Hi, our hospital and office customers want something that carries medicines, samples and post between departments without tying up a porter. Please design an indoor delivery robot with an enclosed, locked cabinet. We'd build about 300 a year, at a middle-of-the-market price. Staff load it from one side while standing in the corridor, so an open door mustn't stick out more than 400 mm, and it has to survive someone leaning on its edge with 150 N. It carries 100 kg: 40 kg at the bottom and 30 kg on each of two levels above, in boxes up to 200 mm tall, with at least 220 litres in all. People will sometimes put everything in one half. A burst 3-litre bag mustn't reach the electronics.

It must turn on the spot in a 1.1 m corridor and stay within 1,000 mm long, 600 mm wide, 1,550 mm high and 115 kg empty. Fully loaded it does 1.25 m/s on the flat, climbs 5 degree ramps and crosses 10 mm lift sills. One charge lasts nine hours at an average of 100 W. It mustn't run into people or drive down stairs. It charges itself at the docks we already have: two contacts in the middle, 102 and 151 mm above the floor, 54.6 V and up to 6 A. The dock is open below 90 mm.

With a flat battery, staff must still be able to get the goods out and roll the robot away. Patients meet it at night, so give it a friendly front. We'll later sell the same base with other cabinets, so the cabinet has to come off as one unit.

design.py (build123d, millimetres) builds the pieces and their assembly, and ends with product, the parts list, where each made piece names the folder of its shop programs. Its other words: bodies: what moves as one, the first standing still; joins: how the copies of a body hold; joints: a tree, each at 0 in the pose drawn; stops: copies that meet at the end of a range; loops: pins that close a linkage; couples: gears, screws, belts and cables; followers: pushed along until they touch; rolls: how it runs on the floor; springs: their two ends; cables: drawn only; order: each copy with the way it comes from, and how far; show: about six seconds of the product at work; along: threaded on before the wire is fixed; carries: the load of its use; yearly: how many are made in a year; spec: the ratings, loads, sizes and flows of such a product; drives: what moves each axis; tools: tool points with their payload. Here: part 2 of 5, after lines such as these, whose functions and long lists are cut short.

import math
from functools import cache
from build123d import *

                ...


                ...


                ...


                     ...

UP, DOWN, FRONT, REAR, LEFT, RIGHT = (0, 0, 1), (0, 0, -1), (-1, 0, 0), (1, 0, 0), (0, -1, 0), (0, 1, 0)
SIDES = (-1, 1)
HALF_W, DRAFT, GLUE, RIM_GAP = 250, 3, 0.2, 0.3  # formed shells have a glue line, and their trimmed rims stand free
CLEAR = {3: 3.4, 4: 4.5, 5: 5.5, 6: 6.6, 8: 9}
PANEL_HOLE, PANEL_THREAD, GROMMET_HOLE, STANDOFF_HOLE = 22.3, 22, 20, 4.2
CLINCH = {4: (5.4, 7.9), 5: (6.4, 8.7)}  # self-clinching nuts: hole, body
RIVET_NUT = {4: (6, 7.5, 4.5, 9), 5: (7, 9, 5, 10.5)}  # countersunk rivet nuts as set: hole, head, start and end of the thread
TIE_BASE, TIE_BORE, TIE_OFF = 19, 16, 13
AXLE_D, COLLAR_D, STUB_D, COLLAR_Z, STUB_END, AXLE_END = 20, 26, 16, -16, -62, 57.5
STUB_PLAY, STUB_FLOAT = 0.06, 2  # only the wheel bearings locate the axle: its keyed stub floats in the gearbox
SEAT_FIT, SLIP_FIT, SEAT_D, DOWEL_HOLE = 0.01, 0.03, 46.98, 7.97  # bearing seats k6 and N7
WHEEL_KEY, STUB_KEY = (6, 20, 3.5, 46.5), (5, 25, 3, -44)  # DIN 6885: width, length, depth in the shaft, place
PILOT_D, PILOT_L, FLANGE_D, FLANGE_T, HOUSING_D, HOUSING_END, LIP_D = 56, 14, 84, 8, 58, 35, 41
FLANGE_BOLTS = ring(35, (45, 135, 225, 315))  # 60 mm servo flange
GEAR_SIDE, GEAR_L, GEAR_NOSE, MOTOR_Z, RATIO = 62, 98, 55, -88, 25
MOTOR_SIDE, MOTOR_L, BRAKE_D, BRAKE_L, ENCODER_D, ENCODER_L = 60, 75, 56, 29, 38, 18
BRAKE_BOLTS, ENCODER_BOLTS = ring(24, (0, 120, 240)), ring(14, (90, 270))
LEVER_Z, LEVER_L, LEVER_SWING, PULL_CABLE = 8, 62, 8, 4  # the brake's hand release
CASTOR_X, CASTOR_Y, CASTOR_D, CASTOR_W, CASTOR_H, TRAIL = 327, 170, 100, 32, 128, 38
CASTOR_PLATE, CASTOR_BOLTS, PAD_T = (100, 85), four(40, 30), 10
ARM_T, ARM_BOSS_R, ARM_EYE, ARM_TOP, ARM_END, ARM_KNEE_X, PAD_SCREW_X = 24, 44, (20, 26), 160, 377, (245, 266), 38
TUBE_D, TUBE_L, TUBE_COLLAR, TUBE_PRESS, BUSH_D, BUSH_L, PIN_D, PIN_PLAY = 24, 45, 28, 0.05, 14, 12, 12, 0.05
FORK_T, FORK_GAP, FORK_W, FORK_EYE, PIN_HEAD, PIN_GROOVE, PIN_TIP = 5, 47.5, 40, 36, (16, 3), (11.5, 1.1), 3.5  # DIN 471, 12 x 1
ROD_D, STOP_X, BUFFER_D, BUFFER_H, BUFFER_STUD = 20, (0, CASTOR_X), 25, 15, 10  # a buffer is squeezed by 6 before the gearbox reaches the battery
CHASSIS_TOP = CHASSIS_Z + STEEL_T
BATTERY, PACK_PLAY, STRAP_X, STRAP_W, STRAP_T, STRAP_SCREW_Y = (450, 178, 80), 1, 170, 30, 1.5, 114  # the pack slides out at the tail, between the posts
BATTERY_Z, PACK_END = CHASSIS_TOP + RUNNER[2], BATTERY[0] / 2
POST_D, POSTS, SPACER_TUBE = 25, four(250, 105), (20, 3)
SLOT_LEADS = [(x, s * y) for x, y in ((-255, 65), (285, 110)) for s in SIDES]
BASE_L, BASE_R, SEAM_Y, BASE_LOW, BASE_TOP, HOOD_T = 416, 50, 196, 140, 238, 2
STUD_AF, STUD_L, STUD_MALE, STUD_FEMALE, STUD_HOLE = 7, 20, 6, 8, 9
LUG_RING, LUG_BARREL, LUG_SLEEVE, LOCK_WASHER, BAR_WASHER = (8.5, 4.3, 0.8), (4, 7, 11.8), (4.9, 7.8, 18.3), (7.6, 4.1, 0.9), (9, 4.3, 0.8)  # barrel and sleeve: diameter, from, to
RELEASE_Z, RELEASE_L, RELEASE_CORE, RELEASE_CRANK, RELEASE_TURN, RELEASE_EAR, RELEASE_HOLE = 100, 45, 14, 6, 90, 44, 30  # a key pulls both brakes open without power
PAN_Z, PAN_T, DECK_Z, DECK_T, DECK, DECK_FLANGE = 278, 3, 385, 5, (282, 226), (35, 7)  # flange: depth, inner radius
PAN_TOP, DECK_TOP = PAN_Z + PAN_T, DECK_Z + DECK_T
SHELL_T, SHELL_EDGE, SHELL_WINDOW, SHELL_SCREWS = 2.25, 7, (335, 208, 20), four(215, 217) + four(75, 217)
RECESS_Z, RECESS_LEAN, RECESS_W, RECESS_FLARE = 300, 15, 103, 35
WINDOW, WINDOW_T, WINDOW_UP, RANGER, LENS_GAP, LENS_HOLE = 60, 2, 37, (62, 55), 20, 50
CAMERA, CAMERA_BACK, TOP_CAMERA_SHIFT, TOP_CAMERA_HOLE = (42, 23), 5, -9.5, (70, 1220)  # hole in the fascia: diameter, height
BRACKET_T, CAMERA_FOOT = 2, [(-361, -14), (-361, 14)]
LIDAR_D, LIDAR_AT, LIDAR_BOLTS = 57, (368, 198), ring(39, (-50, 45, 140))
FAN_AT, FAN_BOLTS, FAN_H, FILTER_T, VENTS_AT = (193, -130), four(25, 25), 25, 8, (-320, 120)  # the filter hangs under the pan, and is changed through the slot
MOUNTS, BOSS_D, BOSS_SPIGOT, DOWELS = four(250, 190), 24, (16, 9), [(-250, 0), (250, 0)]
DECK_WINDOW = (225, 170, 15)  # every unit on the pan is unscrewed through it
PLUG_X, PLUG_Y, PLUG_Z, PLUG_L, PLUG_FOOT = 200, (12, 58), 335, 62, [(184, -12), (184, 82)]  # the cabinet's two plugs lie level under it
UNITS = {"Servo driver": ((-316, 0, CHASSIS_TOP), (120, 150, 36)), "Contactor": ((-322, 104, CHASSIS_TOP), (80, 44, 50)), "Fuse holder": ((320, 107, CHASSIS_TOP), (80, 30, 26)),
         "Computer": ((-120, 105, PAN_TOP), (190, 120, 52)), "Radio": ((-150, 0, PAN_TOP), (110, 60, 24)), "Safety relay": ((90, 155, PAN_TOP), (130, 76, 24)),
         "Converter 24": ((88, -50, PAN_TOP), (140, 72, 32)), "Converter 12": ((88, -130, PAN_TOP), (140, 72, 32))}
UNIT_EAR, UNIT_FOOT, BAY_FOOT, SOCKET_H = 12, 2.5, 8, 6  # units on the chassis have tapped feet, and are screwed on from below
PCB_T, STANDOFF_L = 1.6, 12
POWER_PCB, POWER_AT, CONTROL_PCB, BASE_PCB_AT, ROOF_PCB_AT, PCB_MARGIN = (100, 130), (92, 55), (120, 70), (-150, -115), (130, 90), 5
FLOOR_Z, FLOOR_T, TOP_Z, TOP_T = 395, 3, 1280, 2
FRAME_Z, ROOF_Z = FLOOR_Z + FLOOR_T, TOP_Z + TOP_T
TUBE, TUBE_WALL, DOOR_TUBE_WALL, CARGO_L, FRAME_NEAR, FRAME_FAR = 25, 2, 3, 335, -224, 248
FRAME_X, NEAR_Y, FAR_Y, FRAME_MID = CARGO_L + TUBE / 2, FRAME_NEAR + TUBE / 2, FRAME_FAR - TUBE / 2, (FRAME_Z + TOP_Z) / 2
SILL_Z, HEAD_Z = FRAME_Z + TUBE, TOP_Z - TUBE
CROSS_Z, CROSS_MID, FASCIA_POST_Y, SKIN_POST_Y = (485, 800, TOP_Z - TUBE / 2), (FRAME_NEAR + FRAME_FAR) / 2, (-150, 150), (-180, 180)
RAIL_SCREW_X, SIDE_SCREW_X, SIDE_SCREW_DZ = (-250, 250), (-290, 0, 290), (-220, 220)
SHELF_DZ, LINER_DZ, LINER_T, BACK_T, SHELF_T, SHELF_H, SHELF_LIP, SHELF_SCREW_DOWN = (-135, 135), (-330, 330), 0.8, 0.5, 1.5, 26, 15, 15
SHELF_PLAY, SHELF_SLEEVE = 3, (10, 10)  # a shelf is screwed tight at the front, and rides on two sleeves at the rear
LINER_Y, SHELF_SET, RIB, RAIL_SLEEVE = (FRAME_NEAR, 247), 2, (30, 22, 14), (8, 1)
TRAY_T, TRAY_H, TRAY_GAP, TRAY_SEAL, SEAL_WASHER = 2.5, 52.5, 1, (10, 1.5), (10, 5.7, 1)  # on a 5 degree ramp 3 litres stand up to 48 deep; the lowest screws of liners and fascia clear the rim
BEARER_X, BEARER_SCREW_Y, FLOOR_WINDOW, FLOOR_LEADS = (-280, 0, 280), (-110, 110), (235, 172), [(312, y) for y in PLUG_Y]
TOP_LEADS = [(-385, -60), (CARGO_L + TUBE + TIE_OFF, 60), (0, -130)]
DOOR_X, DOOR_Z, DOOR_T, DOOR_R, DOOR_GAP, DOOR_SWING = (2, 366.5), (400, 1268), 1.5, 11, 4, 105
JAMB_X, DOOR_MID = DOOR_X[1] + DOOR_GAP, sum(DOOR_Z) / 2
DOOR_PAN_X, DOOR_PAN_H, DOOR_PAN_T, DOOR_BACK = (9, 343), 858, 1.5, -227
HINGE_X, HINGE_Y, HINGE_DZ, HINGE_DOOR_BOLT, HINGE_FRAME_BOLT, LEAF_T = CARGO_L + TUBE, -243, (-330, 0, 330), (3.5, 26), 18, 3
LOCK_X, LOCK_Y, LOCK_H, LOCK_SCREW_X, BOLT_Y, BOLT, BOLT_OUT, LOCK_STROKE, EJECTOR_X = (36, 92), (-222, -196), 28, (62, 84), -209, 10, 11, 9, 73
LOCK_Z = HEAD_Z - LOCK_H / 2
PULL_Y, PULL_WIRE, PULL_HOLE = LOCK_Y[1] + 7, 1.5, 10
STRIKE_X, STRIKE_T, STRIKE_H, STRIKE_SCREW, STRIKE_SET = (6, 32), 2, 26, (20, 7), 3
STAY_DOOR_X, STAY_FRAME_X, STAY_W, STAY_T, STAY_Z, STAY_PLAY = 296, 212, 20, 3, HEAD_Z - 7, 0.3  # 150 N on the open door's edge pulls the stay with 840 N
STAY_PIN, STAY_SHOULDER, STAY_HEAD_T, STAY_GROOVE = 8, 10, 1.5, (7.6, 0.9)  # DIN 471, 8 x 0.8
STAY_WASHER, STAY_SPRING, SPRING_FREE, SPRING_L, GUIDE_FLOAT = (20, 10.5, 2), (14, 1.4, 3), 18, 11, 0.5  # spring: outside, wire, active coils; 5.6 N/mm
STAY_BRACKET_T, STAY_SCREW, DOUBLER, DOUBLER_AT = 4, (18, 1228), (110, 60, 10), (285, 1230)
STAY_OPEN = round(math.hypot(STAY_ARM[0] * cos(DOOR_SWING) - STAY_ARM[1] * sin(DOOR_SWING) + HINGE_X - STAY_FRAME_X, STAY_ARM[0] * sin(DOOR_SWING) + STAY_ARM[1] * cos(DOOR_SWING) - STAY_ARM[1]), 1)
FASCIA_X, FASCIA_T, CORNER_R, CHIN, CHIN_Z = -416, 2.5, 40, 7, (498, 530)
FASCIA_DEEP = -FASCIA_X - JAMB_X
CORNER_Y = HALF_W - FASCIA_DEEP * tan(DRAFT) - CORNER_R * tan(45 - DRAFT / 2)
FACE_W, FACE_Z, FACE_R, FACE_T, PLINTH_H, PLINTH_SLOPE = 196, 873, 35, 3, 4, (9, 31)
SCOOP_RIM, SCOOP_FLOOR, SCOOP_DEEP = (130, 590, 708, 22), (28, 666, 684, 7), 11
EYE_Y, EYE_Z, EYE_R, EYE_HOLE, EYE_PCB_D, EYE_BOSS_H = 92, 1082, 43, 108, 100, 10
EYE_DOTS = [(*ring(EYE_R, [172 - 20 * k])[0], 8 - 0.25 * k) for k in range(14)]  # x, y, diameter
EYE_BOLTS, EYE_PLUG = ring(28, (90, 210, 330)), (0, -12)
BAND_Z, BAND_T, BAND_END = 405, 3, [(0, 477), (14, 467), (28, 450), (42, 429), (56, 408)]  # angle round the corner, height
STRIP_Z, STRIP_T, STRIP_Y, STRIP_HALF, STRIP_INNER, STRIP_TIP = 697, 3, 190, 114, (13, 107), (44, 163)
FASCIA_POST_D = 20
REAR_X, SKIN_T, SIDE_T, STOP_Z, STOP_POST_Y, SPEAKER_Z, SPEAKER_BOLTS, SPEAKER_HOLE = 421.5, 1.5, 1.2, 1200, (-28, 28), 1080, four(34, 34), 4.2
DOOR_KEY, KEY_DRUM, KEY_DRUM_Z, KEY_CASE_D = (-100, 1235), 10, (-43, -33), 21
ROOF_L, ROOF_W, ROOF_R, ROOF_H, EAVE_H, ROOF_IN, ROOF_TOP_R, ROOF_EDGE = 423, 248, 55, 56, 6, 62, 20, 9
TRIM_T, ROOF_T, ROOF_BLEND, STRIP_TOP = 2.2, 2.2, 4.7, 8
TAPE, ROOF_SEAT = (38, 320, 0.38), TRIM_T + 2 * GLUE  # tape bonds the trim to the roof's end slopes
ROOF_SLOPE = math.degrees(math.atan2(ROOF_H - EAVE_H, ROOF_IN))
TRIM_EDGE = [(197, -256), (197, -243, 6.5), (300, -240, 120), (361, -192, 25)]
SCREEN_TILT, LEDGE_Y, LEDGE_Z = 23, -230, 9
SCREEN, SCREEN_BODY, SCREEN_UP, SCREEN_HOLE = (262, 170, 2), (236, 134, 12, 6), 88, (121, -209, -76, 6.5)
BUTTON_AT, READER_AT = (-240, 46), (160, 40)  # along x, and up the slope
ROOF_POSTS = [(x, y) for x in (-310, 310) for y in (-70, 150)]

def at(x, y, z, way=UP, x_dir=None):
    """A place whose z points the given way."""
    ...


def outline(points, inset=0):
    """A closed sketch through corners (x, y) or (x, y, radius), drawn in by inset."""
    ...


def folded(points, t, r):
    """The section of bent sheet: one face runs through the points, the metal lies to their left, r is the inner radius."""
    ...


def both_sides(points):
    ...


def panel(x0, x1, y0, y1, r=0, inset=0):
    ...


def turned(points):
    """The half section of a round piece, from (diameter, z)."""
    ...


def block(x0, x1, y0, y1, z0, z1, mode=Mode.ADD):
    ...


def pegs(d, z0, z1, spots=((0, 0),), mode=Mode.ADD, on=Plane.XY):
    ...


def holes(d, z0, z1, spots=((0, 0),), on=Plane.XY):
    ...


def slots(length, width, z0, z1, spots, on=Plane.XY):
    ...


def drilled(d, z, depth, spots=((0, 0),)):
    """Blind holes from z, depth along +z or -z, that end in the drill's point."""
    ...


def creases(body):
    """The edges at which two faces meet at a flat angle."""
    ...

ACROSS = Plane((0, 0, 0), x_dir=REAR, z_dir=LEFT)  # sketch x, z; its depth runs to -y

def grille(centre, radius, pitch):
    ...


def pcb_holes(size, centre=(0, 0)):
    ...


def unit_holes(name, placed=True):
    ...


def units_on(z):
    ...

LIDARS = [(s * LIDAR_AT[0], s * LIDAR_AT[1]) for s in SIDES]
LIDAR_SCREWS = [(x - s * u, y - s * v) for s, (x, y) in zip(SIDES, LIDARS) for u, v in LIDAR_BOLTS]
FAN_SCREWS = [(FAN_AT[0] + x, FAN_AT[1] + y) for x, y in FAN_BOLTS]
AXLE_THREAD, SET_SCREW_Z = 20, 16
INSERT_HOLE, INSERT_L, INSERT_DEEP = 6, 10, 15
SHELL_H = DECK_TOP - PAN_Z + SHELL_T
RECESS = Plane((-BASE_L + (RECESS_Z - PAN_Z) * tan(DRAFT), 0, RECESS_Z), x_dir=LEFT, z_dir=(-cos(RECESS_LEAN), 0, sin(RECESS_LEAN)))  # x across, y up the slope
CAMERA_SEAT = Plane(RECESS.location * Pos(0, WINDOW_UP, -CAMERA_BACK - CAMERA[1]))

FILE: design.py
@cache
def upper_shell_body(inset, low=0):
    flare = 40 / tan(RECESS_FLARE)
    with BuildPart() as body:
        extrude(Plane.XY.offset(PAN_Z - low) * panel(-BASE_L, BASE_L, -HALF_W, HALF_W, BASE_R, inset - low * tan(DRAFT)), amount=SHELL_H - inset + low, taper=DRAFT)
        across_slope = Plane(RECESS.origin, x_dir=LEFT, z_dir=-RECESS.y_dir)
        extrude(across_slope * outline(both_sides([(RECESS_W + flare, 40), (RECESS_W, 0, 12)]), -inset), amount=150, both=True, mode=Mode.SUBTRACT)
        on_front = lambda p: abs(p.X + BASE_L - inset - (p.Z - PAN_Z) * tan(DRAFT)) < 0.1
        fillet([e for e in body.edges(Select.LAST) if on_front(e.center()) and abs(e.center().Y) < 150 and PAN_Z + 5 < e.center().Z < DECK_Z], SHELL_EDGE + 3 - inset)
        fillet(body.edges().group_by(Axis.Z)[-1], SHELL_EDGE - inset)
    return body.part


def make_upper_shell():
    with BuildPart() as shell:
        add(upper_shell_body(0))
        add(upper_shell_body(SHELL_T, 10), mode=Mode.SUBTRACT)
        x, y, r = SHELL_WINDOW
        extrude(Plane.XY.offset(DECK_Z) * panel(-x, x, -y, y, r), amount=20, mode=Mode.SUBTRACT)
        holes(CLEAR[4], DECK_Z, FLOOR_Z, SHELL_SCREWS)
        holes(LENS_HOLE, -5, 1, [(0, WINDOW_UP)], RECESS)
        holes(PANEL_HOLE, -5, 1, [RANGER], RECESS)
    return shell.part


def make_camera_window():
    """Smoked acrylic of the grade that passes infrared."""
    with BuildPart() as window:
        with BuildSketch():
            RectangleRounded(WINDOW, WINDOW, 4)
        extrude(amount=WINDOW_T)
    return window.part


CAMERA_BOLTS, TOP_CAMERA_FOOT = [(0, s * 10) for s in SIDES], [(x + TOP_CAMERA_SHIFT, y) for x, y in CAMERA_FOOT]


def make_camera_bracket():
    top, t = CAMERA_SEAT.from_local_coords((0, 16, 0)), BRACKET_T
    with BuildPart() as bracket:
        extrude(ACROSS * folded([(top.X, top.Z), (top.X - (top.Z - PAN_TOP) * tan(RECESS_LEAN), PAN_TOP), (CAMERA_FOOT[0][0] + 8, PAN_TOP)], t, t), amount=CAMERA[0] / 2 + 2, both=True)
        holes(CLEAR[4], PAN_TOP, PAN_TOP + t, CAMERA_FOOT)
        holes(CLEAR[3], -t - 1, 1, CAMERA_BOLTS, CAMERA_SEAT)
    return bracket.part


def make_connector_bracket():
    (x, y0), (_, y1), t = *PLUG_FOOT, BRACKET_T
    with BuildPart() as bracket:
        extrude(ACROSS.offset(10 - y0) * folded([(x - 10, PAN_TOP), (PLUG_X, PAN_TOP), (PLUG_X, PLUG_Z + 20)], t, t), amount=y0 - y1 - 20)
        holes(CLEAR[4], PAN_TOP, PAN_TOP + t, PLUG_FOOT)
        holes(PANEL_HOLE, PLUG_X - t, PLUG_X, [(y, PLUG_Z) for y in PLUG_Y], Plane.YZ)
    return bracket.part


PAN_NUTS = units_on(PAN_TOP) + LIDAR_SCREWS + CAMERA_FOOT + PLUG_FOOT
PAN_STANDOFFS = pcb_holes(POWER_PCB[::-1], POWER_AT) + pcb_holes(CONTROL_PCB, BASE_PCB_AT)


def make_electronics_pan():
    with BuildPart() as pan:
        with BuildSketch(Plane.XY.offset(PAN_Z)):
            RectangleRounded(2 * (BASE_L - 4), 2 * (HALF_W - 4), BASE_R - 4)
        extrude(amount=PAN_T)
        for d, spots in ((CLEAR[8], POSTS), (LIDAR_D + 2, LIDARS), (GROMMET_HOLE, SLOT_LEADS), (STANDOFF_HOLE, PAN_STANDOFFS), (CLEAR[4], FAN_SCREWS),
                         (CLINCH[4][0], PAN_NUTS), (7, grille(FAN_AT, 23, 11) + grille(VENTS_AT, 30, 11))):
            holes(d, PAN_Z, PAN_TOP, spots)
    return pan.part


def make_deck():
    """The cabinet's mounts stand in line with the posts, and the folded ends bridge from one to the other."""
    (x, y), (deep, r), (open_x, open_y, open_r) = DECK, DECK_FLANGE, DECK_WINDOW
    with BuildPart() as deck:
        extrude(ACROSS * folded([(x, DECK_TOP - deep), (x, DECK_TOP), (-x, DECK_TOP), (-x, DECK_TOP - deep)], DECK_T, r), amount=y, both=True)
        extrude(Plane.XY.offset(DECK_Z) * panel(-open_x, open_x, -open_y, open_y, open_r), amount=DECK_T, mode=Mode.SUBTRACT)
        for d, spots in ((CLEAR[8], POSTS), (BOSS_SPIGOT[0] + 0.3, MOUNTS), (4, SHELL_SCREWS), (DOWEL_HOLE, DOWELS)):
            holes(d, DECK_Z, DECK_TOP, spots)
    return deck.part


BOSS_OUTSIDE = [(BOSS_SPIGOT[0] - 1, -BOSS_SPIGOT[1]), (BOSS_SPIGOT[0], 0.5 - BOSS_SPIGOT[1]), (BOSS_SPIGOT[0], 0), (BOSS_D, 0), (BOSS_D, FLOOR_Z - DECK_TOP)]


def make_deck_boss():
    with BuildPart() as boss:
        revolve(turned(BOSS_OUTSIDE + [(8, BOSS_OUTSIDE[-1][1]), (8, -BOSS_SPIGOT[1])]), Axis.Z)
    return boss.part


# ---------------------------------------------------------------- cabinet frame and lining

UPRIGHT_L, CROSS_L, HALF_TUBE, PIN_HOLE = TOP_Z - FRAME_Z, FAR_Y - NEAR_Y - TUBE, TUBE / 2, 8.1
LINER_SEATS, TOP_SEATS = [at(-HALF_TUBE, 0, z, FRONT) for z in SHELF_DZ + LINER_DZ], [at(x, 0, HALF_TUBE) for x in RAIL_SCREW_X]
LOCK_SEATS = [at(s * x, 0, -HALF_TUBE, DOWN) for s in SIDES for x in LOCK_SCREW_X]

# Where each tube takes M5 rivet nuts
NUT_SEATS = {"Door upright": LINER_SEATS + [at(HALF_TUBE, 0, z + s * HINGE_FRAME_BOLT, REAR) for z in HINGE_DZ for s in SIDES],
             "Far upright": LINER_SEATS + [at(0, HALF_TUBE, z, RIGHT) for z in SIDE_SCREW_DZ],
             "Sill rail": [], "Lock rail": TOP_SEATS, "Long rail": TOP_SEATS + [at(x, HALF_TUBE, 0, RIGHT) for x in SIDE_SCREW_X],
             "Rear rail": [at(HALF_TUBE, y - CROSS_MID, 0, REAR) for y in SKIN_POST_Y], "Stop rail": [at(HALF_TUBE, y - CROSS_MID, 0, REAR) for y in STOP_POST_Y],
             "Floor bearer": [at(0, y, HALF_TUBE) for y in BEARER_SCREW_Y]}


def nut_holes(d, wall, seats):
    hole, head = RIVET_NUT[d][:2]
    section = turned([(0, 0), (head, 0), (hole, (hole - head) / 2), (hole, -wall), (0, -wall)])
    for seat in seats:
        revolve(seat * section, Axis(seat.position, Plane(seat).z_dir), mode=Mode.SUBTRACT)


def square_tube(plane, length, seats=(), wall=TUBE_WALL):
    with BuildSketch(plane) as section:
        Rectangle(TUBE, TUBE)
        Rectangle(TUBE - 2 * wall, TUBE - 2 * wall, mode=Mode.SUBTRACT)
    extrude(section.sketch, amount=length / 2, both=True)
    nut_holes(5, wall, seats)


def make_door_upright():
    """Hinges go on its +x wall, liner and shelves on its -x wall."""
    with BuildPart() as upright:
        square_tube(Plane.XY, UPRIGHT_L, NUT_SEATS["Door upright"], DOOR_TUBE_WALL)
    return upright.part


def make_far_upright():
    with BuildPart() as upright:
        square_tube(Plane.XY, UPRIGHT_L, NUT_SEATS["Far upright"])
    return upright.part


def make_sill_rail():
    with BuildPart() as rail:
        square_tube(Plane.YZ, 2 * CARGO_L)
        holes(4, 0, TUBE)  # vents the tube for welding
    return rail.part


def make_long_rail():
    with BuildPart() as rail:
        square_tube(Plane.YZ, 2 * CARGO_L, NUT_SEATS["Long rail"])
    return rail.part


def make_lock_rail():
    with BuildPart() as rail:
        square_tube(Plane.YZ, 2 * CARGO_L, NUT_SEATS["Lock rail"], DOOR_TUBE_WALL)
        nut_holes(4, DOOR_TUBE_WALL, LOCK_SEATS)
        holes(PIN_HOLE, -TUBE, TUBE, [(s * STAY_FRAME_X, 0) for s in SIDES])
    return rail.part


def make_front_rail():
    """The fascia's screws clamp its -x wall through sleeves."""
    screws = [(y - CROSS_MID, 0) for y in FASCIA_POST_Y]
    with BuildPart() as rail:
        square_tube(ACROSS, CROSS_L)
        holes(CLEAR[5], -TUBE, 0, screws, Plane.YZ)
        holes(PIN_HOLE, 0, TUBE, screws, Plane.YZ)
    return rail.part


def make_rail_sleeve():
    with BuildPart() as crush_tube:
        pegs(RAIL_SLEEVE[0], 0, TUBE - TUBE_WALL)
        holes(RAIL_SLEEVE[0] - 2 * RAIL_SLEEVE[1], 0, TUBE)
    return crush_tube.part


def make_rear_rail():
    with BuildPart() as rail:
        square_tube(ACROSS, CROSS_L, NUT_SEATS["Rear rail"])
    return rail.part


def make_stop_rail():
    """Takes a blow on the stop button, through a standoff at each side of it."""
    with BuildPart() as rail:
        square_tube(ACROSS, CROSS_L, NUT_SEATS["Stop rail"])
    return rail.part


def make_floor_bearer():
    with BuildPart() as bearer:
        square_tube(ACROSS, CROSS_L, NUT_SEATS["Floor bearer"])
    return bearer.part


def make_floor_plate():
    with BuildPart() as floor:
        extrude(Plane.XY.offset(FLOOR_Z) * panel(FASCIA_X + CHIN + 4, REAR_X - 3, 4 - HALF_W, HALF_W - 4, CORNER_R), amount=FLOOR_T)
        extrude(Plane.XY.offset(FLOOR_Z) * panel(-FLOOR_WINDOW[0], FLOOR_WINDOW[0], -FLOOR_WINDOW[1], FLOOR_WINDOW[1], DECK_WINDOW[2]), amount=FLOOR_T, mode=Mode.SUBTRACT)
        holes(CLEAR[8], FLOOR_Z, FRAME_Z, MOUNTS)
        holes(GROMMET_HOLE, FLOOR_Z, FRAME_Z, FLOOR_LEADS)
        holes(16, FLOOR_Z, FRAME_Z, POSTS)  # over the deck's bolts
        holes(11, FLOOR_Z, FRAME_Z, SHELL_SCREWS)  # over the screws' heads, as the formed shell's top may stay 3.5 thick
        holes(8.3, FLOOR_Z, FRAME_Z, DOWELS[:1])
        slots(11, 8.3, FLOOR_Z, FRAME_Z, DOWELS[1:])
    return floor.part


LINER_X = CARGO_L - LINER_T


def end_liner(d, spots):
    """x across the robot, y up; each end has holes of its own."""
    with BuildPart() as liner:
        extrude(panel(*LINER_Y, SILL_Z + 0.5, HEAD_Z - 0.5, 1), amount=LINER_T)
        holes(CLEAR[5], 0, LINER_T, [(y, FRAME_MID + z) for y in (NEAR_Y, FAR_Y) for z in SHELF_DZ + LINER_DZ])
        holes(d, 0, LINER_T, spots)
    return liner.part


def make_front_liner(): return end_liner(CLEAR[5], [(y, z) for y in FASCIA_POST_Y for z in CROSS_Z[:2]])
def make_rear_liner(): return end_liner(PULL_HOLE, [(PULL_Y, LOCK_Z)])


def make_back_liner():
    with BuildPart() as liner:
        extrude(panel(1 - CARGO_L, CARGO_L - 1, SILL_Z + 1, HEAD_Z - 1, 2), amount=BACK_T)
    return liner.part


TOP_SCREWS = [(x, y) for x in RAIL_SCREW_X for y in (NEAR_Y, FAR_Y)]
FLOOR_SCREWS = [(x, CROSS_MID + y) for x in BEARER_X for y in BEARER_SCREW_Y]
TRAY_X, TRAY_Y = LINER_X - TRAY_GAP, (FRAME_NEAR, FRAME_FAR - BACK_T - TRAY_GAP)


def pan_of(x0, x1, y0, y1, high, t):
    """A sheet at z = 0 with four flanges bent down, its corners relieved."""
    gap = 2 * t
    extrude(ACROSS.offset(-(y0 + y1) / 2) * folded([(x1, -high), (x1, 0), (x0, 0), (x0, -high)], t, t), amount=(y1 - y0) / 2 - gap, both=True)
    extrude(Plane.YZ.offset((x0 + x1) / 2) * folded([(y1, -high), (y1, 0), (y0, 0), (y0, -high)], t, t), amount=(x1 - x0) / 2 - gap, both=True)


def make_floor_tray():
    """With its two ends a tub that holds 15 litres, sealed to the liners and the doors; it comes out for the cabinet's bolts and plugs, and for the electronics."""
    y0, y1 = TRAY_Y
    with BuildPart() as tray:
        extrude(Plane.YZ * folded([(y0, TRAY_H), (y0, 0), (y1, 0), (y1, TRAY_H)], TRAY_T, TRAY_T), amount=TRAY_X - TRAY_T, both=True)
        holes(CLEAR[5], 0, TRAY_T, FLOOR_SCREWS)
    return tray.part


def make_tray_end():
    """Covers the whole of the tray's section, and is welded to it from rim to rim; the tub is then tried full of water."""
    y0, y1 = TRAY_Y
    with BuildPart() as end:
        extrude(outline([(y0, TRAY_H), (y0, 0, 2 * TRAY_T), (y1, 0, 2 * TRAY_T), (y1, TRAY_H)]), amount=TRAY_T)
    return end.part


def make_shelf():
    """Its lip keeps the goods off the doors."""
    (x0, x1), (y0, y1), t = (-LINER_X, LINER_X - SHELF_PLAY), (LINER_Y[0] + SHELF_SET, LINER_Y[1]), SHELF_T
    screws = [(y, -SHELF_SCREW_DOWN) for y in (NEAR_Y, FAR_Y)]
    with BuildPart() as shelf:
        extrude(ACROSS.offset(-y0 - 2 * t) * folded([(x1, -SHELF_H), (x1, 0), (x0, 0), (x0, -SHELF_H)], t, t), amount=y0 - y1 + 4 * t)
        extrude(Plane.YZ.offset(x0 + 2 * t) * folded([(y1, -SHELF_H), (y1, 0), (y0 + t, 0), (y0 + t, SHELF_LIP)], t, t), amount=x1 - x0 - 4 * t)
        holes(CLEAR[5], x0, 0, screws, Plane.YZ)
        holes(SHELF_SLEEVE[0] + 0.3, 0, x1, screws, Plane.YZ)
    return shelf.part


def make_shelf_rib():
    half, high, brim = RIB[0] / 2, RIB[1], RIB[0] / 2 + RIB[2]
    with BuildPart() as rib:
        extrude(Plane.YZ * folded([(brim, 0), (half, 0), (half, -high), (-half, -high), (-half, 0), (-brim, 0)], SHELF_T, SHELF_T), amount=LINER_X - 8, both=True)
    return rib.part


STAY_GUIDES = [(s * STAY_FRAME_X, NEAR_Y) for s in SIDES]


def make_top_plate():
    """Closes the cabinet; its flange is the header over the doors."""
    low, edge = DOOR_Z[1] + DOOR_GAP - 1, 2 * TOP_T - HALF_W  # the opening's corners stay square, to clear the swinging doors
    with BuildPart() as plate:
        extrude(Plane.XY.offset(TOP_Z) * outline([(FASCIA_X, edge, 36), (REAR_X, edge, 36), (REAR_X, HALF_W, CORNER_R), (FASCIA_X, HALF_W, CORNER_R)]), amount=TOP_T)
        extrude(Plane.YZ * folded([(edge + 1, ROOF_Z), (-HALF_W, ROOF_Z), (-HALF_W, low)], TOP_T, TOP_T), amount=JAMB_X - 0.5, both=True)
        for d, spots in ((CLEAR[5], TOP_SCREWS + ROOF_POSTS), (GROMMET_HOLE, TOP_LEADS), (18, STAY_GUIDES), (CLINCH[4][0], TOP_CAMERA_FOOT), (STANDOFF_HOLE, pcb_holes(CONTROL_PCB, ROOF_PCB_AT))):
            holes(d, TOP_Z, ROOF_Z, spots)
    return plate.part


SKIN_POSTS = [(y, z) for z in CROSS_Z for y in SKIN_POST_Y] + [(y, STOP_Z) for y in STOP_POST_Y]
SIDE_SCREWS = [(x, z) for x in SIDE_SCREW_X for z in (FRAME_Z + TUBE / 2, TOP_Z - TUBE / 2)] + [(s * FRAME_X, FRAME_MID + z) for s in SIDES for z in SIDE_SCREW_DZ]
SPEAKER_SCREWS = [(y, SPEAKER_Z + z) for y, z in SPEAKER_BOLTS]


def make_rear_skin():
    with BuildPart() as skin:
        extrude(Plane.XY.offset(FLOOR_Z) * folded([(JAMB_X, -HALF_W), (REAR_X, -HALF_W), (REAR_X, HALF_W), (JAMB_X, HALF_W)], SKIN_T, CORNER_R - SKIN_T), amount=TOP_Z - FLOOR_Z)
        for d, spots in ((CLEAR[5], SKIN_POSTS), (PANEL_HOLE, [(0, STOP_Z), DOOR_KEY]), (CLEAR[4], SPEAKER_SCREWS), (SPEAKER_HOLE, grille((0, SPEAKER_Z), 27, 8))):
            holes(d, REAR_X - SKIN_T, REAR_X, spots, Plane.YZ)
    return skin.part


def make_side_skin():
    with BuildPart() as skin:
        extrude(ACROSS.offset(-FRAME_FAR) * panel(0.5 - JAMB_X, JAMB_X - 0.5, FLOOR_Z, TOP_Z, 1), amount=-SIDE_T)
        holes(CLEAR[5], -HALF_W, 0, SIDE_SCREWS, ACROSS)
    return skin.part


# ---------------------------------------------------------------- doors, drawn for the rear one

def make_door_skin():
    """x along the robot, y up from the door's middle, z outward."""
    (x0, x1), half = DOOR_X, (DOOR_Z[1] - DOOR_Z[0]) / 2
    with BuildPart() as skin:
        extrude(outline([(x0, -half, 2), (x1, -half, DOOR_R), (x1, half, DOOR_R), (x0, half, 2)]), amount=-DOOR_T)
    return skin.part


HINGE_Z = [FRAME_MID + z for z in HINGE_DZ]
DOOR_HINGE_NUTS = [(HINGE_Y + HINGE_DOOR_BOLT[0], z + s * HINGE_DOOR_BOLT[1]) for z in HINGE_Z for s in SIDES]
STRIKE_NUTS, STAY_SCREWS = [(STRIKE_SCREW[0], LOCK_Z + s * STRIKE_SCREW[1]) for s in SIDES], [(STAY_DOOR_X + s * STAY_SCREW[0], STAY_SCREW[1]) for s in SIDES]


def door_pan(side):
    """x along the robot, y down from the door's middle, z into the cabinet from the pan's back."""
    x0, x1 = sorted(side * x for x in DOOR_PAN_X)
    with BuildPart() as pan:
        pan_of(x0, x1, -DOOR_PAN_H / 2, DOOR_PAN_H / 2, HALF_W - DOOR_T + DOOR_BACK, DOOR_PAN_T)
        for d, spots in ((CLINCH[4][0], STRIKE_NUTS), (CLEAR[5], STAY_SCREWS)):
            holes(d, -DOOR_PAN_T, 0, [(side * x, DOOR_MID - z) for x, z in spots])
        holes(CLINCH[4][0], side * DOOR_PAN_X[1], side * (DOOR_PAN_X[1] - DOOR_PAN_T), [(DOOR_MID - z, y - DOOR_BACK) for y, z in DOOR_HINGE_NUTS], Plane.YZ)
    return pan.part


def make_front_door_pan(): return door_pan(-1)
def make_rear_door_pan(): return door_pan(1)


def make_strike():
    """Set in its slots so that it meets the bolt's bevel; its second leg shields the bolt's tip from the gap between the doors."""
    guard, catch = STRIKE_X
    with BuildPart() as strike:
        extrude(folded([(guard, BOLT_Y + BOLT / 2 + 3), (guard, DOOR_BACK), (catch, DOOR_BACK), (catch, LOCK_Y[1])], STRIKE_T, STRIKE_T), amount=STRIKE_H / 2, both=True)
        slots(CLEAR[4] + STRIKE_SET, CLEAR[4], -DOOR_BACK - STRIKE_T, -DOOR_BACK, [(STRIKE_SCREW[0], s * STRIKE_SCREW[1]) for s in SIDES], ACROSS)
        extrude(Plane.YZ.offset(catch) * panel(BOLT_Y - BOLT / 2 - 2, BOLT_Y + BOLT / 2 + 0.1, -BOLT / 2 - 2, BOLT / 2 + 2, 1), amount=-STRIKE_T, mode=Mode.SUBTRACT)
    return strike.part


STAY_SEAT, DOUBLER_HOLES = STAY_Z - STAY_PLAY, [(STAY_DOOR_X + s * STAY_SCREW[0] - DOUBLER_AT[0], STAY_SCREW[1] - DOUBLER_AT[1]) for s in SIDES]


def make_door_doubler():
    """Fills the pan's corner and is welded to both flanges there, which take the stay's pull to the top hinge."""
    with BuildPart() as doubler:
        Box(*DOUBLER)
        holes(5, -DOUBLER[2], DOUBLER[2], DOUBLER_HOLES)
    return doubler.part


def make_stay_bracket():
    with BuildPart() as bracket:
        extrude(Plane.YZ * folded([(NEAR_Y + 12, STAY_SEAT), (DOOR_BACK, STAY_SEAT), (DOOR_BACK, STAY_SCREW[1] - 10)], STAY_BRACKET_T, STAY_BRACKET_T), amount=STAY_SCREW[0] + 10, both=True)
        holes(STAY_PIN, STAY_SEAT - STAY_BRACKET_T, STAY_SEAT, [(0, NEAR_Y)])
        holes(CLEAR[5], -DOOR_BACK - STAY_BRACKET_T, -DOOR_BACK, [(s * STAY_SCREW[0], STAY_SCREW[1]) for s in SIDES], ACROSS)
    return bracket.part


def make_door_stay():
    """The slot's far end stops the door."""
    first, slot = STAY_DOOR_X - STAY_FRAME_X - 6, STAY_SHOULDER + STAY_PLAY
    with BuildPart() as stay:
        with BuildSketch():
            SlotCenterPoint((STAY_OPEN / 2, 0), (STAY_OPEN + 2, 0), STAY_W)
            SlotCenterPoint(((first + STAY_OPEN - STAY_PLAY / 2) / 2, 0), (first, 0), slot, mode=Mode.SUBTRACT)
            Circle(slot / 2, mode=Mode.SUBTRACT)
        extrude(amount=STAY_T)
    return stay.part


# Length of the shoulder and of the shank up to the circlip, and the head's diameter
SPRING_SEAT = HEAD_Z - STAY_Z + STAY_WASHER[2]  # under the rail; the spring draws the guide down until its circlip lies on the rail
STAY_PIVOT, STAY_GUIDE = (STAY_T + 2 * STAY_PLAY, STAY_BRACKET_T + 0.2, 15), (SPRING_SEAT + SPRING_L - GUIDE_FLOAT, TUBE + GUIDE_FLOAT, STAY_WASHER[0])


def stay_pin_outside(shoulder, grip, head):
    tip, d = -grip - PIN_TIP, STAY_PIN - PIN_PLAY
    return [(d - 1.5, tip), (d, tip + 0.75), (d, 0), (STAY_SHOULDER, 0), (STAY_SHOULDER, shoulder), (head, shoulder), (head, shoulder + STAY_HEAD_T)]


def stay_pin(shoulder, grip, head):
    outside, (root, width) = stay_pin_outside(shoulder, grip, head), STAY_GROOVE
    with BuildPart() as pin:
        revolve(turned(outside + [(0, outside[-1][1]), (0, outside[0][1])]), Axis.Z)
        revolve(turned([(root, -grip), (STAY_SHOULDER, -grip), (STAY_SHOULDER, -grip - width), (root, -grip - width)]), Axis.Z, mode=Mode.SUBTRACT)
    return pin.part


def make_stay_pivot(): return stay_pin(*STAY_PIVOT)
def make_stay_guide(): return stay_pin(*STAY_GUIDE)


def make_stay_spring():
    outer, wire, _ = STAY_SPRING
    with BuildPart() as spring:
        pegs(outer, 0, SPRING_L)
        holes(outer - 2 * wire, 0, SPRING_L)
    return spring.part


# ---------------------------------------------------------------- fascia

def level(y):
    """A level sketch plane of the fascia: x across, sketch y outward."""
    return Plane((0, y, 0), x_dir=REAR, z_dir=LEFT)

@cache
def fascia_body(inset, past=0):
    edge, (side, below), back = HALF_W - FASCIA_DEEP * tan(DRAFT), PLINTH_SLOPE, 120
    section = outline(both_sides([(edge + back * tan(DRAFT), -back), (edge, 0, CORNER_R)]), inset)
    with BuildPart() as body:
        loft([level(y) * Pos(0, z) * section for y, z in ((FLOOR_Z - past, -CHIN), (CHIN_Z[0], -CHIN), (CHIN_Z[1], 0), (TOP_Z - RIM_GAP + past, 0))], ruled=True)
        w, slim = FACE_W + 1, inset * tan(12)
        loft([Plane.XY.offset(z - inset) * outline(both_sides([(w + side * k, TOP_Z - RIM_GAP + past), (w + side * k - slim, FACE_Z - 1 - below * k, FACE_R + 1 + side * k)])) for z, k in ((-PLINTH_H / 4, 1.25), (PLINTH_H, 0))], ruled=True)
        loft([Plane.XY.offset(z - inset) * panel(-x - slim, x + slim, y0 - slim, y1 + slim, r + slim) for z, (x, y0, y1, r) in ((0.5, SCOOP_RIM), (-SCOOP_DEEP, SCOOP_FLOOR))], ruled=True, mode=Mode.SUBTRACT)
        split(bisect_by=Plane.XY.offset(-FASCIA_DEEP - past))
    return body.part


EYES = [(s * EYE_Y, EYE_Z) for s in SIDES]


def make_fascia():
    with BuildPart() as fascia:
        add(fascia_body(0))
        add(fascia_body(FASCIA_T, 10), mode=Mode.SUBTRACT)
        holes(EYE_HOLE, -5, PLINTH_H + 1, EYES)
        holes(TOP_CAMERA_HOLE[0], -5, PLINTH_H + 1, [(0, TOP_CAMERA_HOLE[1])])
    return fascia.part


def bonded_post(length):
    with BuildPart() as post:
        pegs(FASCIA_POST_D, 0, length)
        drilled(INSERT_HOLE, 0, INSERT_DEEP)
    return post.part


FASCIA_POST_L = [-FASCIA_X + z - FASCIA_T - CARGO_L - TUBE for z in (-CHIN, 0, PLINTH_H)]


def make_low_fascia_post(): return bonded_post(FASCIA_POST_L[0])
def make_middle_fascia_post(): return bonded_post(FASCIA_POST_L[1])
def make_top_fascia_post(): return bonded_post(FASCIA_POST_L[2])
def make_roof_post(): return bonded_post(RIM_GAP + ROOF_H - ROOF_SEAT - ROOF_T)


def make_face_panel():
    """Black acrylic of the grade that passes infrared, for the camera behind it."""
    with BuildPart() as face:
        extrude(outline(both_sides([(FACE_W, ROOF_Z - 0.5), (FACE_W, FACE_Z, FACE_R)])), amount=FACE_T)
        for x, y, d in EYE_DOTS:
            holes(d, 0, FACE_T, [(u + x, v + y) for u, v in EYES])
    return face.part


def make_eye_lens():
    """Opal ring whose pegs carry the light through the face panel."""
    with BuildPart() as lens:
        pegs(EYE_PCB_D, -3, 0)
        holes(42, -3, 0)
        for x, y, d in EYE_DOTS:
            pegs(d - 0.4, 0, FACE_T, [(x, y)])
        pegs(8, -EYE_BOSS_H, 0, EYE_BOLTS)
        holes(2.4, -EYE_BOSS_H, -1.5, EYE_BOLTS)
    return lens.part


def round_corner(rows, r0, r1, side=1):
    """Sections standing radially on a corner of the fascia, from rows (angle, low, high)."""
    return [Plane((side * CORNER_Y, 0, -CORNER_R), x_dir=(side * sin(a), 0, cos(a)), z_dir=(-cos(a), 0, side * sin(a))) * panel(r0, r1, low, high) for a, low, high in rows]


def make_lower_band():
    with BuildPart() as band:
        block(-CORNER_Y, CORNER_Y, BAND_Z, BAND_END[0][1], 0, BAND_T)
        for s in SIDES:
            loft(round_corner([(a, BAND_Z, z) for a, z in BAND_END], CORNER_R, CORNER_R + BAND_T, s))
    return band.part


def strip_edges(angle):
    """Half heights of the corner strip's outer and inner edge at an angle round the corner."""
    along = lambda a: CORNER_Y - STRIP_Y + math.radians(a) * CORNER_R
    return (STRIP_HALF + (STRIP_TIP[1] - STRIP_HALF) * along(angle) / along(STRIP_TIP[0]),
            STRIP_INNER[1] + (STRIP_TIP[1] - 4 - STRIP_INNER[1]) * (angle - STRIP_INNER[0]) / (STRIP_TIP[0] - STRIP_INNER[0]))


def make_corner_strip():
    steps = lambda a, b: [a + (b - a) * k / 4 for k in range(5)]
    with BuildPart() as strip:
        extrude(outline([(STRIP_Y, -STRIP_HALF), (CORNER_Y, -strip_edges(0)[0]), (CORNER_Y, strip_edges(0)[0]), (STRIP_Y, STRIP_HALF)]), amount=STRIP_T)
        loft(round_corner([(a, -strip_edges(a)[0], strip_edges(a)[0]) for a in steps(0, STRIP_TIP[0])], CORNER_R, CORNER_R + STRIP_T))
        loft(round_corner([(a, -strip_edges(a)[1], strip_edges(a)[1]) for a in steps(STRIP_INNER[0], STRIP_TIP[0] + 1)], CORNER_R - 3, CORNER_R + STRIP_T + 3), mode=Mode.SUBTRACT)
    return strip.part


# ---------------------------------------------------------------- roof

SLOPE = Plane((0, LEDGE_Y, LEDGE_Z), x_dir=REAR, z_dir=(0, -sin(SCREEN_TILT), cos(SCREEN_TILT)))  # x along the robot, y up the slope


def cap_levels(inset, low=0):
    """Rim, eave and top of the cap: height, distance from the outline, corner radius."""
    eave = EAVE_H - inset * tan((90 - DRAFT - ROOF_SLOPE) / 2)
    return [(z, inset + z * tan(DRAFT), ROOF_R - inset - z * tan(DRAFT)) for z in (-low - 5, eave)] + [(ROOF_H - inset, ROOF_IN + inset * tan(ROOF_SLOPE / 2), ROOF_TOP_R - inset * tan(ROOF_SLOPE / 2))]


@cache
def roof_cap(inset, low=0):
    """The chamfered cap, drawn in by inset."""
    with BuildPart() as cap:
        for z, drawn_in, r in cap_levels(inset, low):
            with BuildSketch(Plane.XY.offset(z)):
                RectangleRounded(2 * (ROOF_L - drawn_in), 2 * (ROOF_W - drawn_in), r)
        loft(ruled=True)
        fillet([e for e in cap.edges() if e.bounding_box().size.Z < 0.01 and e.center().Z > 0], ROOF_EDGE - inset)
        split(bisect_by=Plane.XY.offset(-low))
    return cap.part


@cache
def roof_body(inset, low=0, ease=0):
    """Drawn in by inset; all of the forming tool but the screen's slope is eased a little further."""
    with BuildPart() as hump:
        extrude(Plane.YZ * outline([(-170, 36), (-170, 83), (-30, 83, 120), (150, 40)], inset + ease), amount=ROOF_L, both=True)
        extrude(ACROSS * outline(both_sides([(335, 30), (335, 42), (180, 86, 160)]), inset + ease), amount=ROOF_W, both=True, mode=Mode.INTERSECT)
    with BuildPart() as scoop:
        extrude(Plane.YZ * outline([(-300, LEDGE_Z - ease), (LEDGE_Y - ease / tan(SCREEN_TILT), LEDGE_Z - ease, 10), (LEDGE_Y + 250, LEDGE_Z + 250 * tan(SCREEN_TILT)), (-300, 150)], -inset), amount=ROOF_L, both=True)
        extrude(ACROSS * outline(both_sides([(410, 160), (410, 90), (283, 4, 110)]), -inset - ease), amount=2 * ROOF_W, both=True, mode=Mode.INTERSECT)
    with BuildPart() as body:
        add(roof_cap(ROOF_SEAT + inset + ease, low))
        add(hump.part)
        add(scoop.part, mode=Mode.SUBTRACT)
        fillet(creases(body), ROOF_BLEND - inset)
    return body.part


def make_roof():
    with BuildPart() as roof:
        add(roof_body(0))
        add(roof_body(ROOF_T, 10), mode=Mode.SUBTRACT)
        x, y0, y1, r = SCREEN_HOLE
        extrude(panel(-x, x, y0, y1, r), amount=2 * ROOF_H, mode=Mode.SUBTRACT)
        holes(PANEL_HOLE, -5, 1, [BUTTON_AT, READER_AT], SLOPE)
    return roof.part


def trim_opening(inset=0):
    return outline(both_sides(TRIM_EDGE + [(p[0], -p[1], *p[2:]) for p in TRIM_EDGE[::-1]]), inset)


def make_roof_trim():
    with BuildPart() as trim:
        add(roof_cap(0))
        add(roof_cap(TRIM_T, 10), mode=Mode.SUBTRACT)
        extrude(Plane.XY.offset(STRIP_TOP) * trim_opening(), amount=ROOF_H, mode=Mode.SUBTRACT)
    return trim.part


# ---------------------------------------------------------------- circuit boards

def square_board(size):
    with BuildPart() as board:
        with BuildSketch():
            RectangleRounded(*size, 3)
        extrude(amount=PCB_T)
        holes(3.2, 0, PCB_T, pcb_holes(size))
    return board.part


def make_power_board(): return square_board(POWER_PCB)
def make_control_board(): return square_board(CONTROL_PCB)


def make_eye_board():
    with BuildPart() as board:
        pegs(EYE_PCB_D, 0, PCB_T)
        holes(3.2, 0, PCB_T, EYE_BOLTS)
    return board.part


# ---------------------------------------------------------------- standard parts

def socket(across, top, deep):
    with BuildSketch(Plane.XY.offset(top)) as hexagon:
        RegularPolygon(across / 2, 6, major_radius=False)
    extrude(hexagon.sketch, amount=-deep, mode=Mode.SUBTRACT)


def hexagon(across, z0, z1):
    with BuildSketch(Plane.XY.offset(z0)) as flats:
        RegularPolygon(across / 2, 6, major_radius=False)
    extrude(flats.sketch, amount=z1 - z0)


@cache
def screw(name):
    """ISO4762, ISO7380, ISO4017, ISO4026, TAPPING or SECURITY, by its name."""
    kind, size = name.split()
    d, length = map(float, size.lstrip("M").split("x"))
    with BuildPart() as part:
        revolve(turned([(0, -length), (0.8 * d, -length), (d, 0.1 * d - length), (d, 0), (0, 0)]), Axis.Z)
        if kind == "ISO4762":
            pegs({3: 5.5, 4: 7, 5: 8.5, 6: 10, 8: 13}[d], 0, d)
            socket({3: 2.5, 4: 3, 5: 4, 6: 5, 8: 6}[d], d, d / 2)
        elif kind == "ISO4026":
            socket(d / 2, 0, 0.4 * d)
        elif kind == "ISO4017":
            hexagon(13, 0, 5.3)
        else:
            head, high = (5.5, 2.4) if kind == "TAPPING" else ({3: 5.7, 4: 7.6, 5: 9.5, 8: 14}[d], 0.55 * d)
            revolve(turned([(0, 0), (head, 0), (head, 0.5 * high, 0.6 * high), (0.55 * head, high), (0, high)]), Axis.Z)
            socket(0.6 * d, high, 0.6 * high)
            if kind == "SECURITY":
                pegs(0.24 * d, 0, high)
    return part.part


def sleeve(outer, inner, z0, z1):
    with BuildPart() as part:
        pegs(outer, z0, z1)
        holes(inner, z0, z1)
    return part.part


def stepped(profile):
    with BuildPart() as part:
        revolve(turned(profile), Axis.Z)
    return part.part


def circlip(outer, inner, t, gap):
    with BuildPart() as clip:
        pegs(outer, 0, t)
        holes(inner, 0, t)
        block(-gap / 2, gap / 2, -outer, 0, 0, t, Mode.SUBTRACT)
    return clip.part


def parallel_key(key):
    with BuildPart() as part:
        with BuildSketch():
            SlotOverall(key[1], key[0])
        extrude(amount=key[0])
    return part.part


def clinch_nut(d):
    hole, body = CLINCH[d]
    return stepped([(d, 2), (body, 2), (body, 0), (hole, 0), (hole, -0.9), (d, -0.9)])


def rivet_nut(d):
    hole, head, start, end = RIVET_NUT[d]  # the collar that folds out behind the wall is left off
    return stepped([(d + 0.6, 0), (head, 0), (hole, (hole - head) / 2), (hole, -end), (d, -end), (d, -start), (d + 0.6, -start)])


def make_cable_tie():
    """Holds a bundle that runs along x."""
    with BuildPart() as tie:
        extrude(panel(-TIE_BASE / 2, TIE_BASE / 2, -TIE_BASE / 2, TIE_BASE / 2, 2), amount=4.5)
        pegs(TIE_BORE + 2.4, -2.4, 2.4, [(0, TIE_OFF)], on=Plane.YZ)
        holes(TIE_BORE, -2.4, 2.4, [(0, TIE_OFF)], Plane.YZ)
    return tie.part


def grommet(t, hole=GROMMET_HOLE):
    return stepped([(hole - 5, 2, 0.4), (hole + 5, 2, 0.8), (hole + 5, 0, 0.8), (hole, 0), (hole, -t), (hole + 2, -t), (hole - 1, -t - 2), (hole - 5, -t - 2, 0.4)])


SKIN_POST_L = REAR_X - SKIN_T - CARGO_L - TUBE


def make_skin_standoff():
    with BuildPart() as standoff:
        hexagon(8, 0, SKIN_POST_L)
        pegs(5, -10, 0)
        holes(5, SKIN_POST_L - 12, SKIN_POST_L)
    return standoff.part


def make_contact_stud():
    with BuildPart() as stud:
        hexagon(STUD_AF, 0, STUD_L)
        pegs(4, -STUD_MALE, 0)
        holes(4, STUD_L - STUD_FEMALE, STUD_L)
    return stud.part


def make_ring_terminal():
    """Its wire leaves along x."""
    (outer, hole, t), (barrel, start, end) = LUG_RING, LUG_BARREL
    with BuildPart() as terminal:
        pegs(outer, 0, t)
        block(0, start + 0.6, -0.4 * barrel, 0.4 * barrel, 0, t)
        pegs(barrel, start, end, [(0, barrel / 2)], on=Plane.YZ)
        holes(barrel - 2 * t, start, end, [(0, barrel / 2)], Plane.YZ)
        holes(hole, 0, t)
    return terminal.part


def make_terminal_sleeve():
    (outer, start, end), barrel = LUG_SLEEVE, LUG_BARREL[0]
    with BuildPart() as insulation:
        pegs(outer, start, end, [(0, barrel / 2)], on=Plane.YZ)
        holes(barrel + 0.06, start, end, [(0, barrel / 2)], Plane.YZ)
    return insulation.part


def make_panel_nut():
    with BuildPart() as nut:
        hexagon(26, -4, 0)
        holes(PANEL_THREAD, -4, 0)
    return nut.part


def panel_device(head, high, edge, deep, hollow=0):
    """A round unit for a 22 mm hole: its head on z = 0, thread and body behind."""
    with BuildPart() as device:
        revolve(turned([(0, high), (head, high, edge), (head, 0), (PANEL_THREAD, 0), (PANEL_THREAD, -12), (18, -12), (18, -deep), (0, -deep)]), Axis.Z)
        if hollow:
            holes(hollow, high - 1, high)
    return device.part


# ---------------------------------------------------------------- bought units

def make_castor_plate():
    with BuildPart() as plate:
        extrude(panel(-CASTOR_PLATE[0] / 2, CASTOR_PLATE[0] / 2, -CASTOR_PLATE[1] / 2, CASTOR_PLATE[1] / 2, 7.5), amount=-3)
        holes(CLEAR[8], -3, 0, CASTOR_BOLTS)
        revolve(turned([(0, -3), (46, -3), (59, -7.9), (12, -7.9), (12, -15.7), (18, -15.7), (12, -18.7), (0, -18.7)]), Axis.Z)  # upper race and king pin
    return plate.part


CASTOR_AXLE = (-TRAIL, CASTOR_D / 2 - CASTOR_H)


def make_castor_fork():
    with BuildPart() as fork:
        extrude(Plane.YZ * folded([(24.5, -CASTOR_H), (24.5, -13), (-24.5, -13), (-24.5, -CASTOR_H)], 2.5, 3.75), amount=CASTOR_D, both=True)
        extrude(ACROSS * outline([(32, -13), (-32, -13), (-TRAIL - 16, CASTOR_AXLE[1] - 13, 12), (-TRAIL + 6, CASTOR_AXLE[1] - 13, 12), (32, -23)]), amount=30, both=True, mode=Mode.INTERSECT)
        revolve(turned([(0, -13), (64, -13), (59, -8), (0, -8)]), Axis.Z)  # lower race
        holes(12.2, -20, 0)
        pegs(10, -27, 27, [CASTOR_AXLE], on=ACROSS)
        for s in SIDES:
            pegs(17, s * 24.5, s * 30, [CASTOR_AXLE], on=ACROSS)
    return fork.part


def make_castor_wheel():
    half = CASTOR_W / 2
    rim = [(10.2, 21.8), (22, 21.8), (22, 7), (66, 7), (66, half - 1), (76, half - 1), (76, half), (CASTOR_D, half, 5)]
    return stepped(rim + [(p[0], -p[1], *p[2:]) for p in rim[::-1]])


INPUT = Plane((GEAR_NOSE, 0, MOTOR_Z), x_dir=UP, z_dir=FRONT)  # the motor's flange face; z points into the gearbox
OUTPUT_COLLAR = (42, -48, -30)  # the planet carrier in its own bearings


def make_gearbox():
    half = GEAR_SIDE / 2
    with BuildPart() as case:
        extrude(Plane.XY.offset(-ARM_T) * panel(-half, half, -half, half, 5), amount=-GEAR_L)
        extrude(INPUT * panel(-half, half, -half, half, 5), amount=GEAR_NOSE)
        pegs(PILOT_D - SLIP_FIT, -ARM_T, 4 - ARM_T)
        holes(30.2, -108, 0)
        holes(OUTPUT_COLLAR[0] + 0.2, OUTPUT_COLLAR[1] - 0.1, OUTPUT_COLLAR[2] + 0.1)
        holes(6, -ARM_T - GEAR_L, MOTOR_Z, [(GEAR_NOSE - SET_SCREW_Z, 0)])
        holes(5, -ARM_T - 11, -ARM_T, FLANGE_BOLTS)
        holes(24.2, 0, GEAR_NOSE, on=INPUT)
        holes(50, 0, 3.5, on=INPUT)
        holes(5, 0, 11, FLANGE_BOLTS, INPUT)
    return case.part


def make_gearbox_output():
    with BuildPart() as output:
        pegs(30, -108, 4 - ARM_T)
        pegs(*OUTPUT_COLLAR)
        holes(STUB_D, STUB_END - STUB_FLOAT, 0)
        block(0, STUB_D / 2 + 2.3, -STUB_KEY[0] / 2, STUB_KEY[0] / 2, STUB_END - STUB_FLOAT, 0, Mode.SUBTRACT)
    return output.part


def make_gearbox_input():
    with BuildPart() as hub:
        pegs(24, 4, GEAR_NOSE - 15.3)
        holes(4, -12, 0, [(0, SET_SCREW_Z)], Plane.YZ)
        holes(14, 0, 30)
        block(0, 9.3, -2.5, 2.5, 0, 30, Mode.SUBTRACT)
    return hub.part


def make_motor():
    half = MOTOR_SIDE / 2
    with BuildPart() as case:
        extrude(panel(-half, half, -half, half, 4), amount=-MOTOR_L)
        holes(12, -MOTOR_L, -8, ring(36, (45, 135, 225, 315)))
        holes(CLEAR[5], -8, 0, FLANGE_BOLTS)
        pegs(50 - SLIP_FIT, 0, 3)
        block(-half - 8, -half, -12, 12, -MOTOR_L + 4, -MOTOR_L + 26)  # keyed socket
        holes(14.2, -MOTOR_L, 3)
        holes(30.6, 11.9 - MOTOR_L, -11.9)
        holes(3, -MOTOR_L, 9 - MOTOR_L, BRAKE_BOLTS)
    return case.part


def make_motor_rotor():
    with BuildPart() as rotor:
        pegs(14, -MOTOR_L + 1, 28)
        pegs(30, 12 - MOTOR_L, -12)
        pegs(8, -MOTOR_L - BRAKE_L - ENCODER_L + 3, 0)
        block(0, 9, -2.5, 2.5, 8, 26)  # key to the gearbox
        block(0, 4.8, -1, 1, -MOTOR_L - 12, -MOTOR_L - 4)  # key to the brake
    return rotor.part


def make_brake():
    with BuildPart() as body:
        pegs(BRAKE_D, 0, BRAKE_L)
        pegs(4, -BRAKE_D / 2 - 4, BRAKE_D / 2 + 4, [(0, LEVER_Z)], on=ACROSS)  # the lever's pins
        block(-LEVER_L - 6, 0, -5, 5, BRAKE_L - 3, BRAKE_L)  # the pull cable's sheath ends here
        holes(PULL_CABLE + 1, 0, BRAKE_L, [(-LEVER_L, 0)])
        holes(41.5, 3, 8.15)
        holes(15, 0, BRAKE_L)
        holes(3.2, 0, BRAKE_L, BRAKE_BOLTS)
        holes(3, BRAKE_L - 9, BRAKE_L, ENCODER_BOLTS)
    return body.part


def make_brake_lever():
    """A stirrup that draws the armature off the disc."""
    low, high = LEVER_Z - 4, LEVER_Z + 4
    with BuildPart() as lever:
        pegs(BRAKE_D + 8, low, high)
        block(-LEVER_L - 4, 0, -3, 3, low, high)
        holes(BRAKE_D + 3, low, high)
        block(4, BRAKE_D, -BRAKE_D, BRAKE_D, low, high, Mode.SUBTRACT)
        holes(4.1, -BRAKE_D, BRAKE_D, [(0, LEVER_Z)], ACROSS)
    return lever.part


def make_brake_release():
    with BuildPart() as case:
        add(panel_device(28, 6, 1.5, RELEASE_L))
        holes(RELEASE_CORE + 0.1, -RELEASE_L, 6)
    return case.part


def make_release_core():
    """Its tail carries the nipples of both pull cables; the seats of their sheaths are left off"""
    with BuildPart() as core:
        pegs(RELEASE_CORE, -RELEASE_L - 2 * PULL_CABLE, 6)
        block(-1, 1, -4, 4, -15, 6, Mode.SUBTRACT)  # takes the key
    return core.part


KEY_WIRE, KEY_SEAT_X = ((KEY_DRUM + PULL_WIRE) / 2, sum(KEY_DRUM_Z) / 2), -6  # the cable leaves the drum at a tangent


def make_door_release():
    """The cable's sheath is seated in the side of the drum's housing."""
    with BuildPart() as case:
        add(panel_device(28, 6, 1.5, RELEASE_L))
        pegs(KEY_CASE_D, -RELEASE_L, KEY_DRUM_Z[1])
        holes(RELEASE_CORE + 0.1, KEY_DRUM_Z[0] - 0.1, 6)
        holes(PULL_CABLE + 0.1, -KEY_CASE_D, KEY_SEAT_X, [KEY_WIRE], Plane.YZ)
        holes(PULL_WIRE + 0.5, KEY_SEAT_X, 0, [KEY_WIRE], Plane.YZ)
    return case.part


def make_door_release_core():
    with BuildPart() as core:
        pegs(RELEASE_CORE, KEY_DRUM_Z[1], 6)
        pegs(KEY_DRUM, *KEY_DRUM_Z)
        block(-1, 1, -4, 4, -15, 6, Mode.SUBTRACT)  # takes the key
    return core.part


def make_buffer():
    return stepped([(0, -BUFFER_H), (BUFFER_D, -BUFFER_H), (BUFFER_D, 0), (6, 0), (6, BUFFER_STUD), (0, BUFFER_STUD)])


def make_brake_disc():
    with BuildPart() as disc:
        pegs(40.5, 3, 8)
        pegs(14, 3, 13)
        holes(8, 0, 13)
        block(0, 5, -1, 1, 0, 13, Mode.SUBTRACT)
    return disc.part


def make_encoder():
    with BuildPart() as case:
        pegs(ENCODER_D, 0, ENCODER_L)
        holes(8.6, 0, ENCODER_L - 2)
        holes(21, 3.9, 12.1)
        holes(3.2, 0, ENCODER_L, ENCODER_BOLTS)
    return case.part


def make_battery():
    with BuildPart() as pack:
        block(-BATTERY[0] / 2, BATTERY[0] / 2, -BATTERY[1] / 2, BATTERY[1] / 2, 0, BATTERY[2])
        fillet(pack.edges(), 4)
        block(PACK_END, PACK_END + 8, -30, 30, 36, 60)  # keyed socket for power and CAN
        extrude(Plane.XY.offset(68) * folded([(PACK_END, 55), (PACK_END + 25, 55), (PACK_END + 25, -55), (PACK_END, -55)], 5, 6), amount=6)  # handle
    return pack.part


def cased_unit(name):
    """A housed unit with a screw ear at each end and its sockets on top."""
    length, width, high = UNITS[name][1]
    x, (foot, hole) = length / 2 - UNIT_EAR, (BAY_FOOT, 4) if UNITS[name][0][2] == CHASSIS_TOP else (UNIT_FOOT, CLEAR[4])
    with BuildPart() as unit:
        extrude(panel(-length / 2, length / 2, -width / 2, width / 2, 3), amount=foot)
        extrude(panel(-x, x, -width / 2, width / 2, 3), amount=high)
        for s in SIDES:
            block(s * (x - 4), s * (x - 16), 4 - width / 2, width / 2 - 4, high, high + SOCKET_H)
        holes(hole, 0, foot, unit_holes(name, placed=False))
    return unit.part


def make_fan():
    with BuildPart() as fan:
        extrude(panel(-30, 30, -30, 30, 4), amount=FAN_H)
        holes(57, 3, FAN_H)
        holes(22, 0, 3, ring(17, (30, 150, 270)))
        pegs(31, 0, 23)
        with PolarLocations(21, 7):
            with Locations(Location((0, 0, 13), (40, 0, 0))):
                Box(13, 16, 1.2)
        holes(4.3, 0, FAN_H, FAN_BOLTS)
    return fan.part


def make_fan_guard():
    with BuildPart() as guard:
        extrude(panel(-30, 30, -30, 30, 4), amount=FILTER_T)
        holes(57, 0, FILTER_T - 1.5)
        holes(7, 0, FILTER_T, grille((0, 0), 25, 9))
        holes(4, 0, FILTER_T, FAN_BOLTS)
    return guard.part


LIDAR_H = 42


def make_lidar():
    """Hangs head down through the pan, scanning in the slot."""
    with BuildPart() as lidar:
        pegs(66, 0, LIDAR_H)
        pegs(LIDAR_D, BASE_TOP + 1 - PAN_TOP, 0)
        pegs(15, 0, UNIT_FOOT, LIDAR_BOLTS)
        holes(CLEAR[4], 0, UNIT_FOOT, LIDAR_BOLTS)
    return lidar.part


def make_camera():
    with BuildPart() as camera:
        with BuildSketch():
            RectangleRounded(CAMERA[0], CAMERA[0], 6)
        extrude(amount=CAMERA[1])
        holes(9, CAMERA[1] - 1, CAMERA[1], [(0, s * LENS_GAP / 2) for s in SIDES])
        holes(3, 0, 6, CAMERA_BOLTS)
    return camera.part
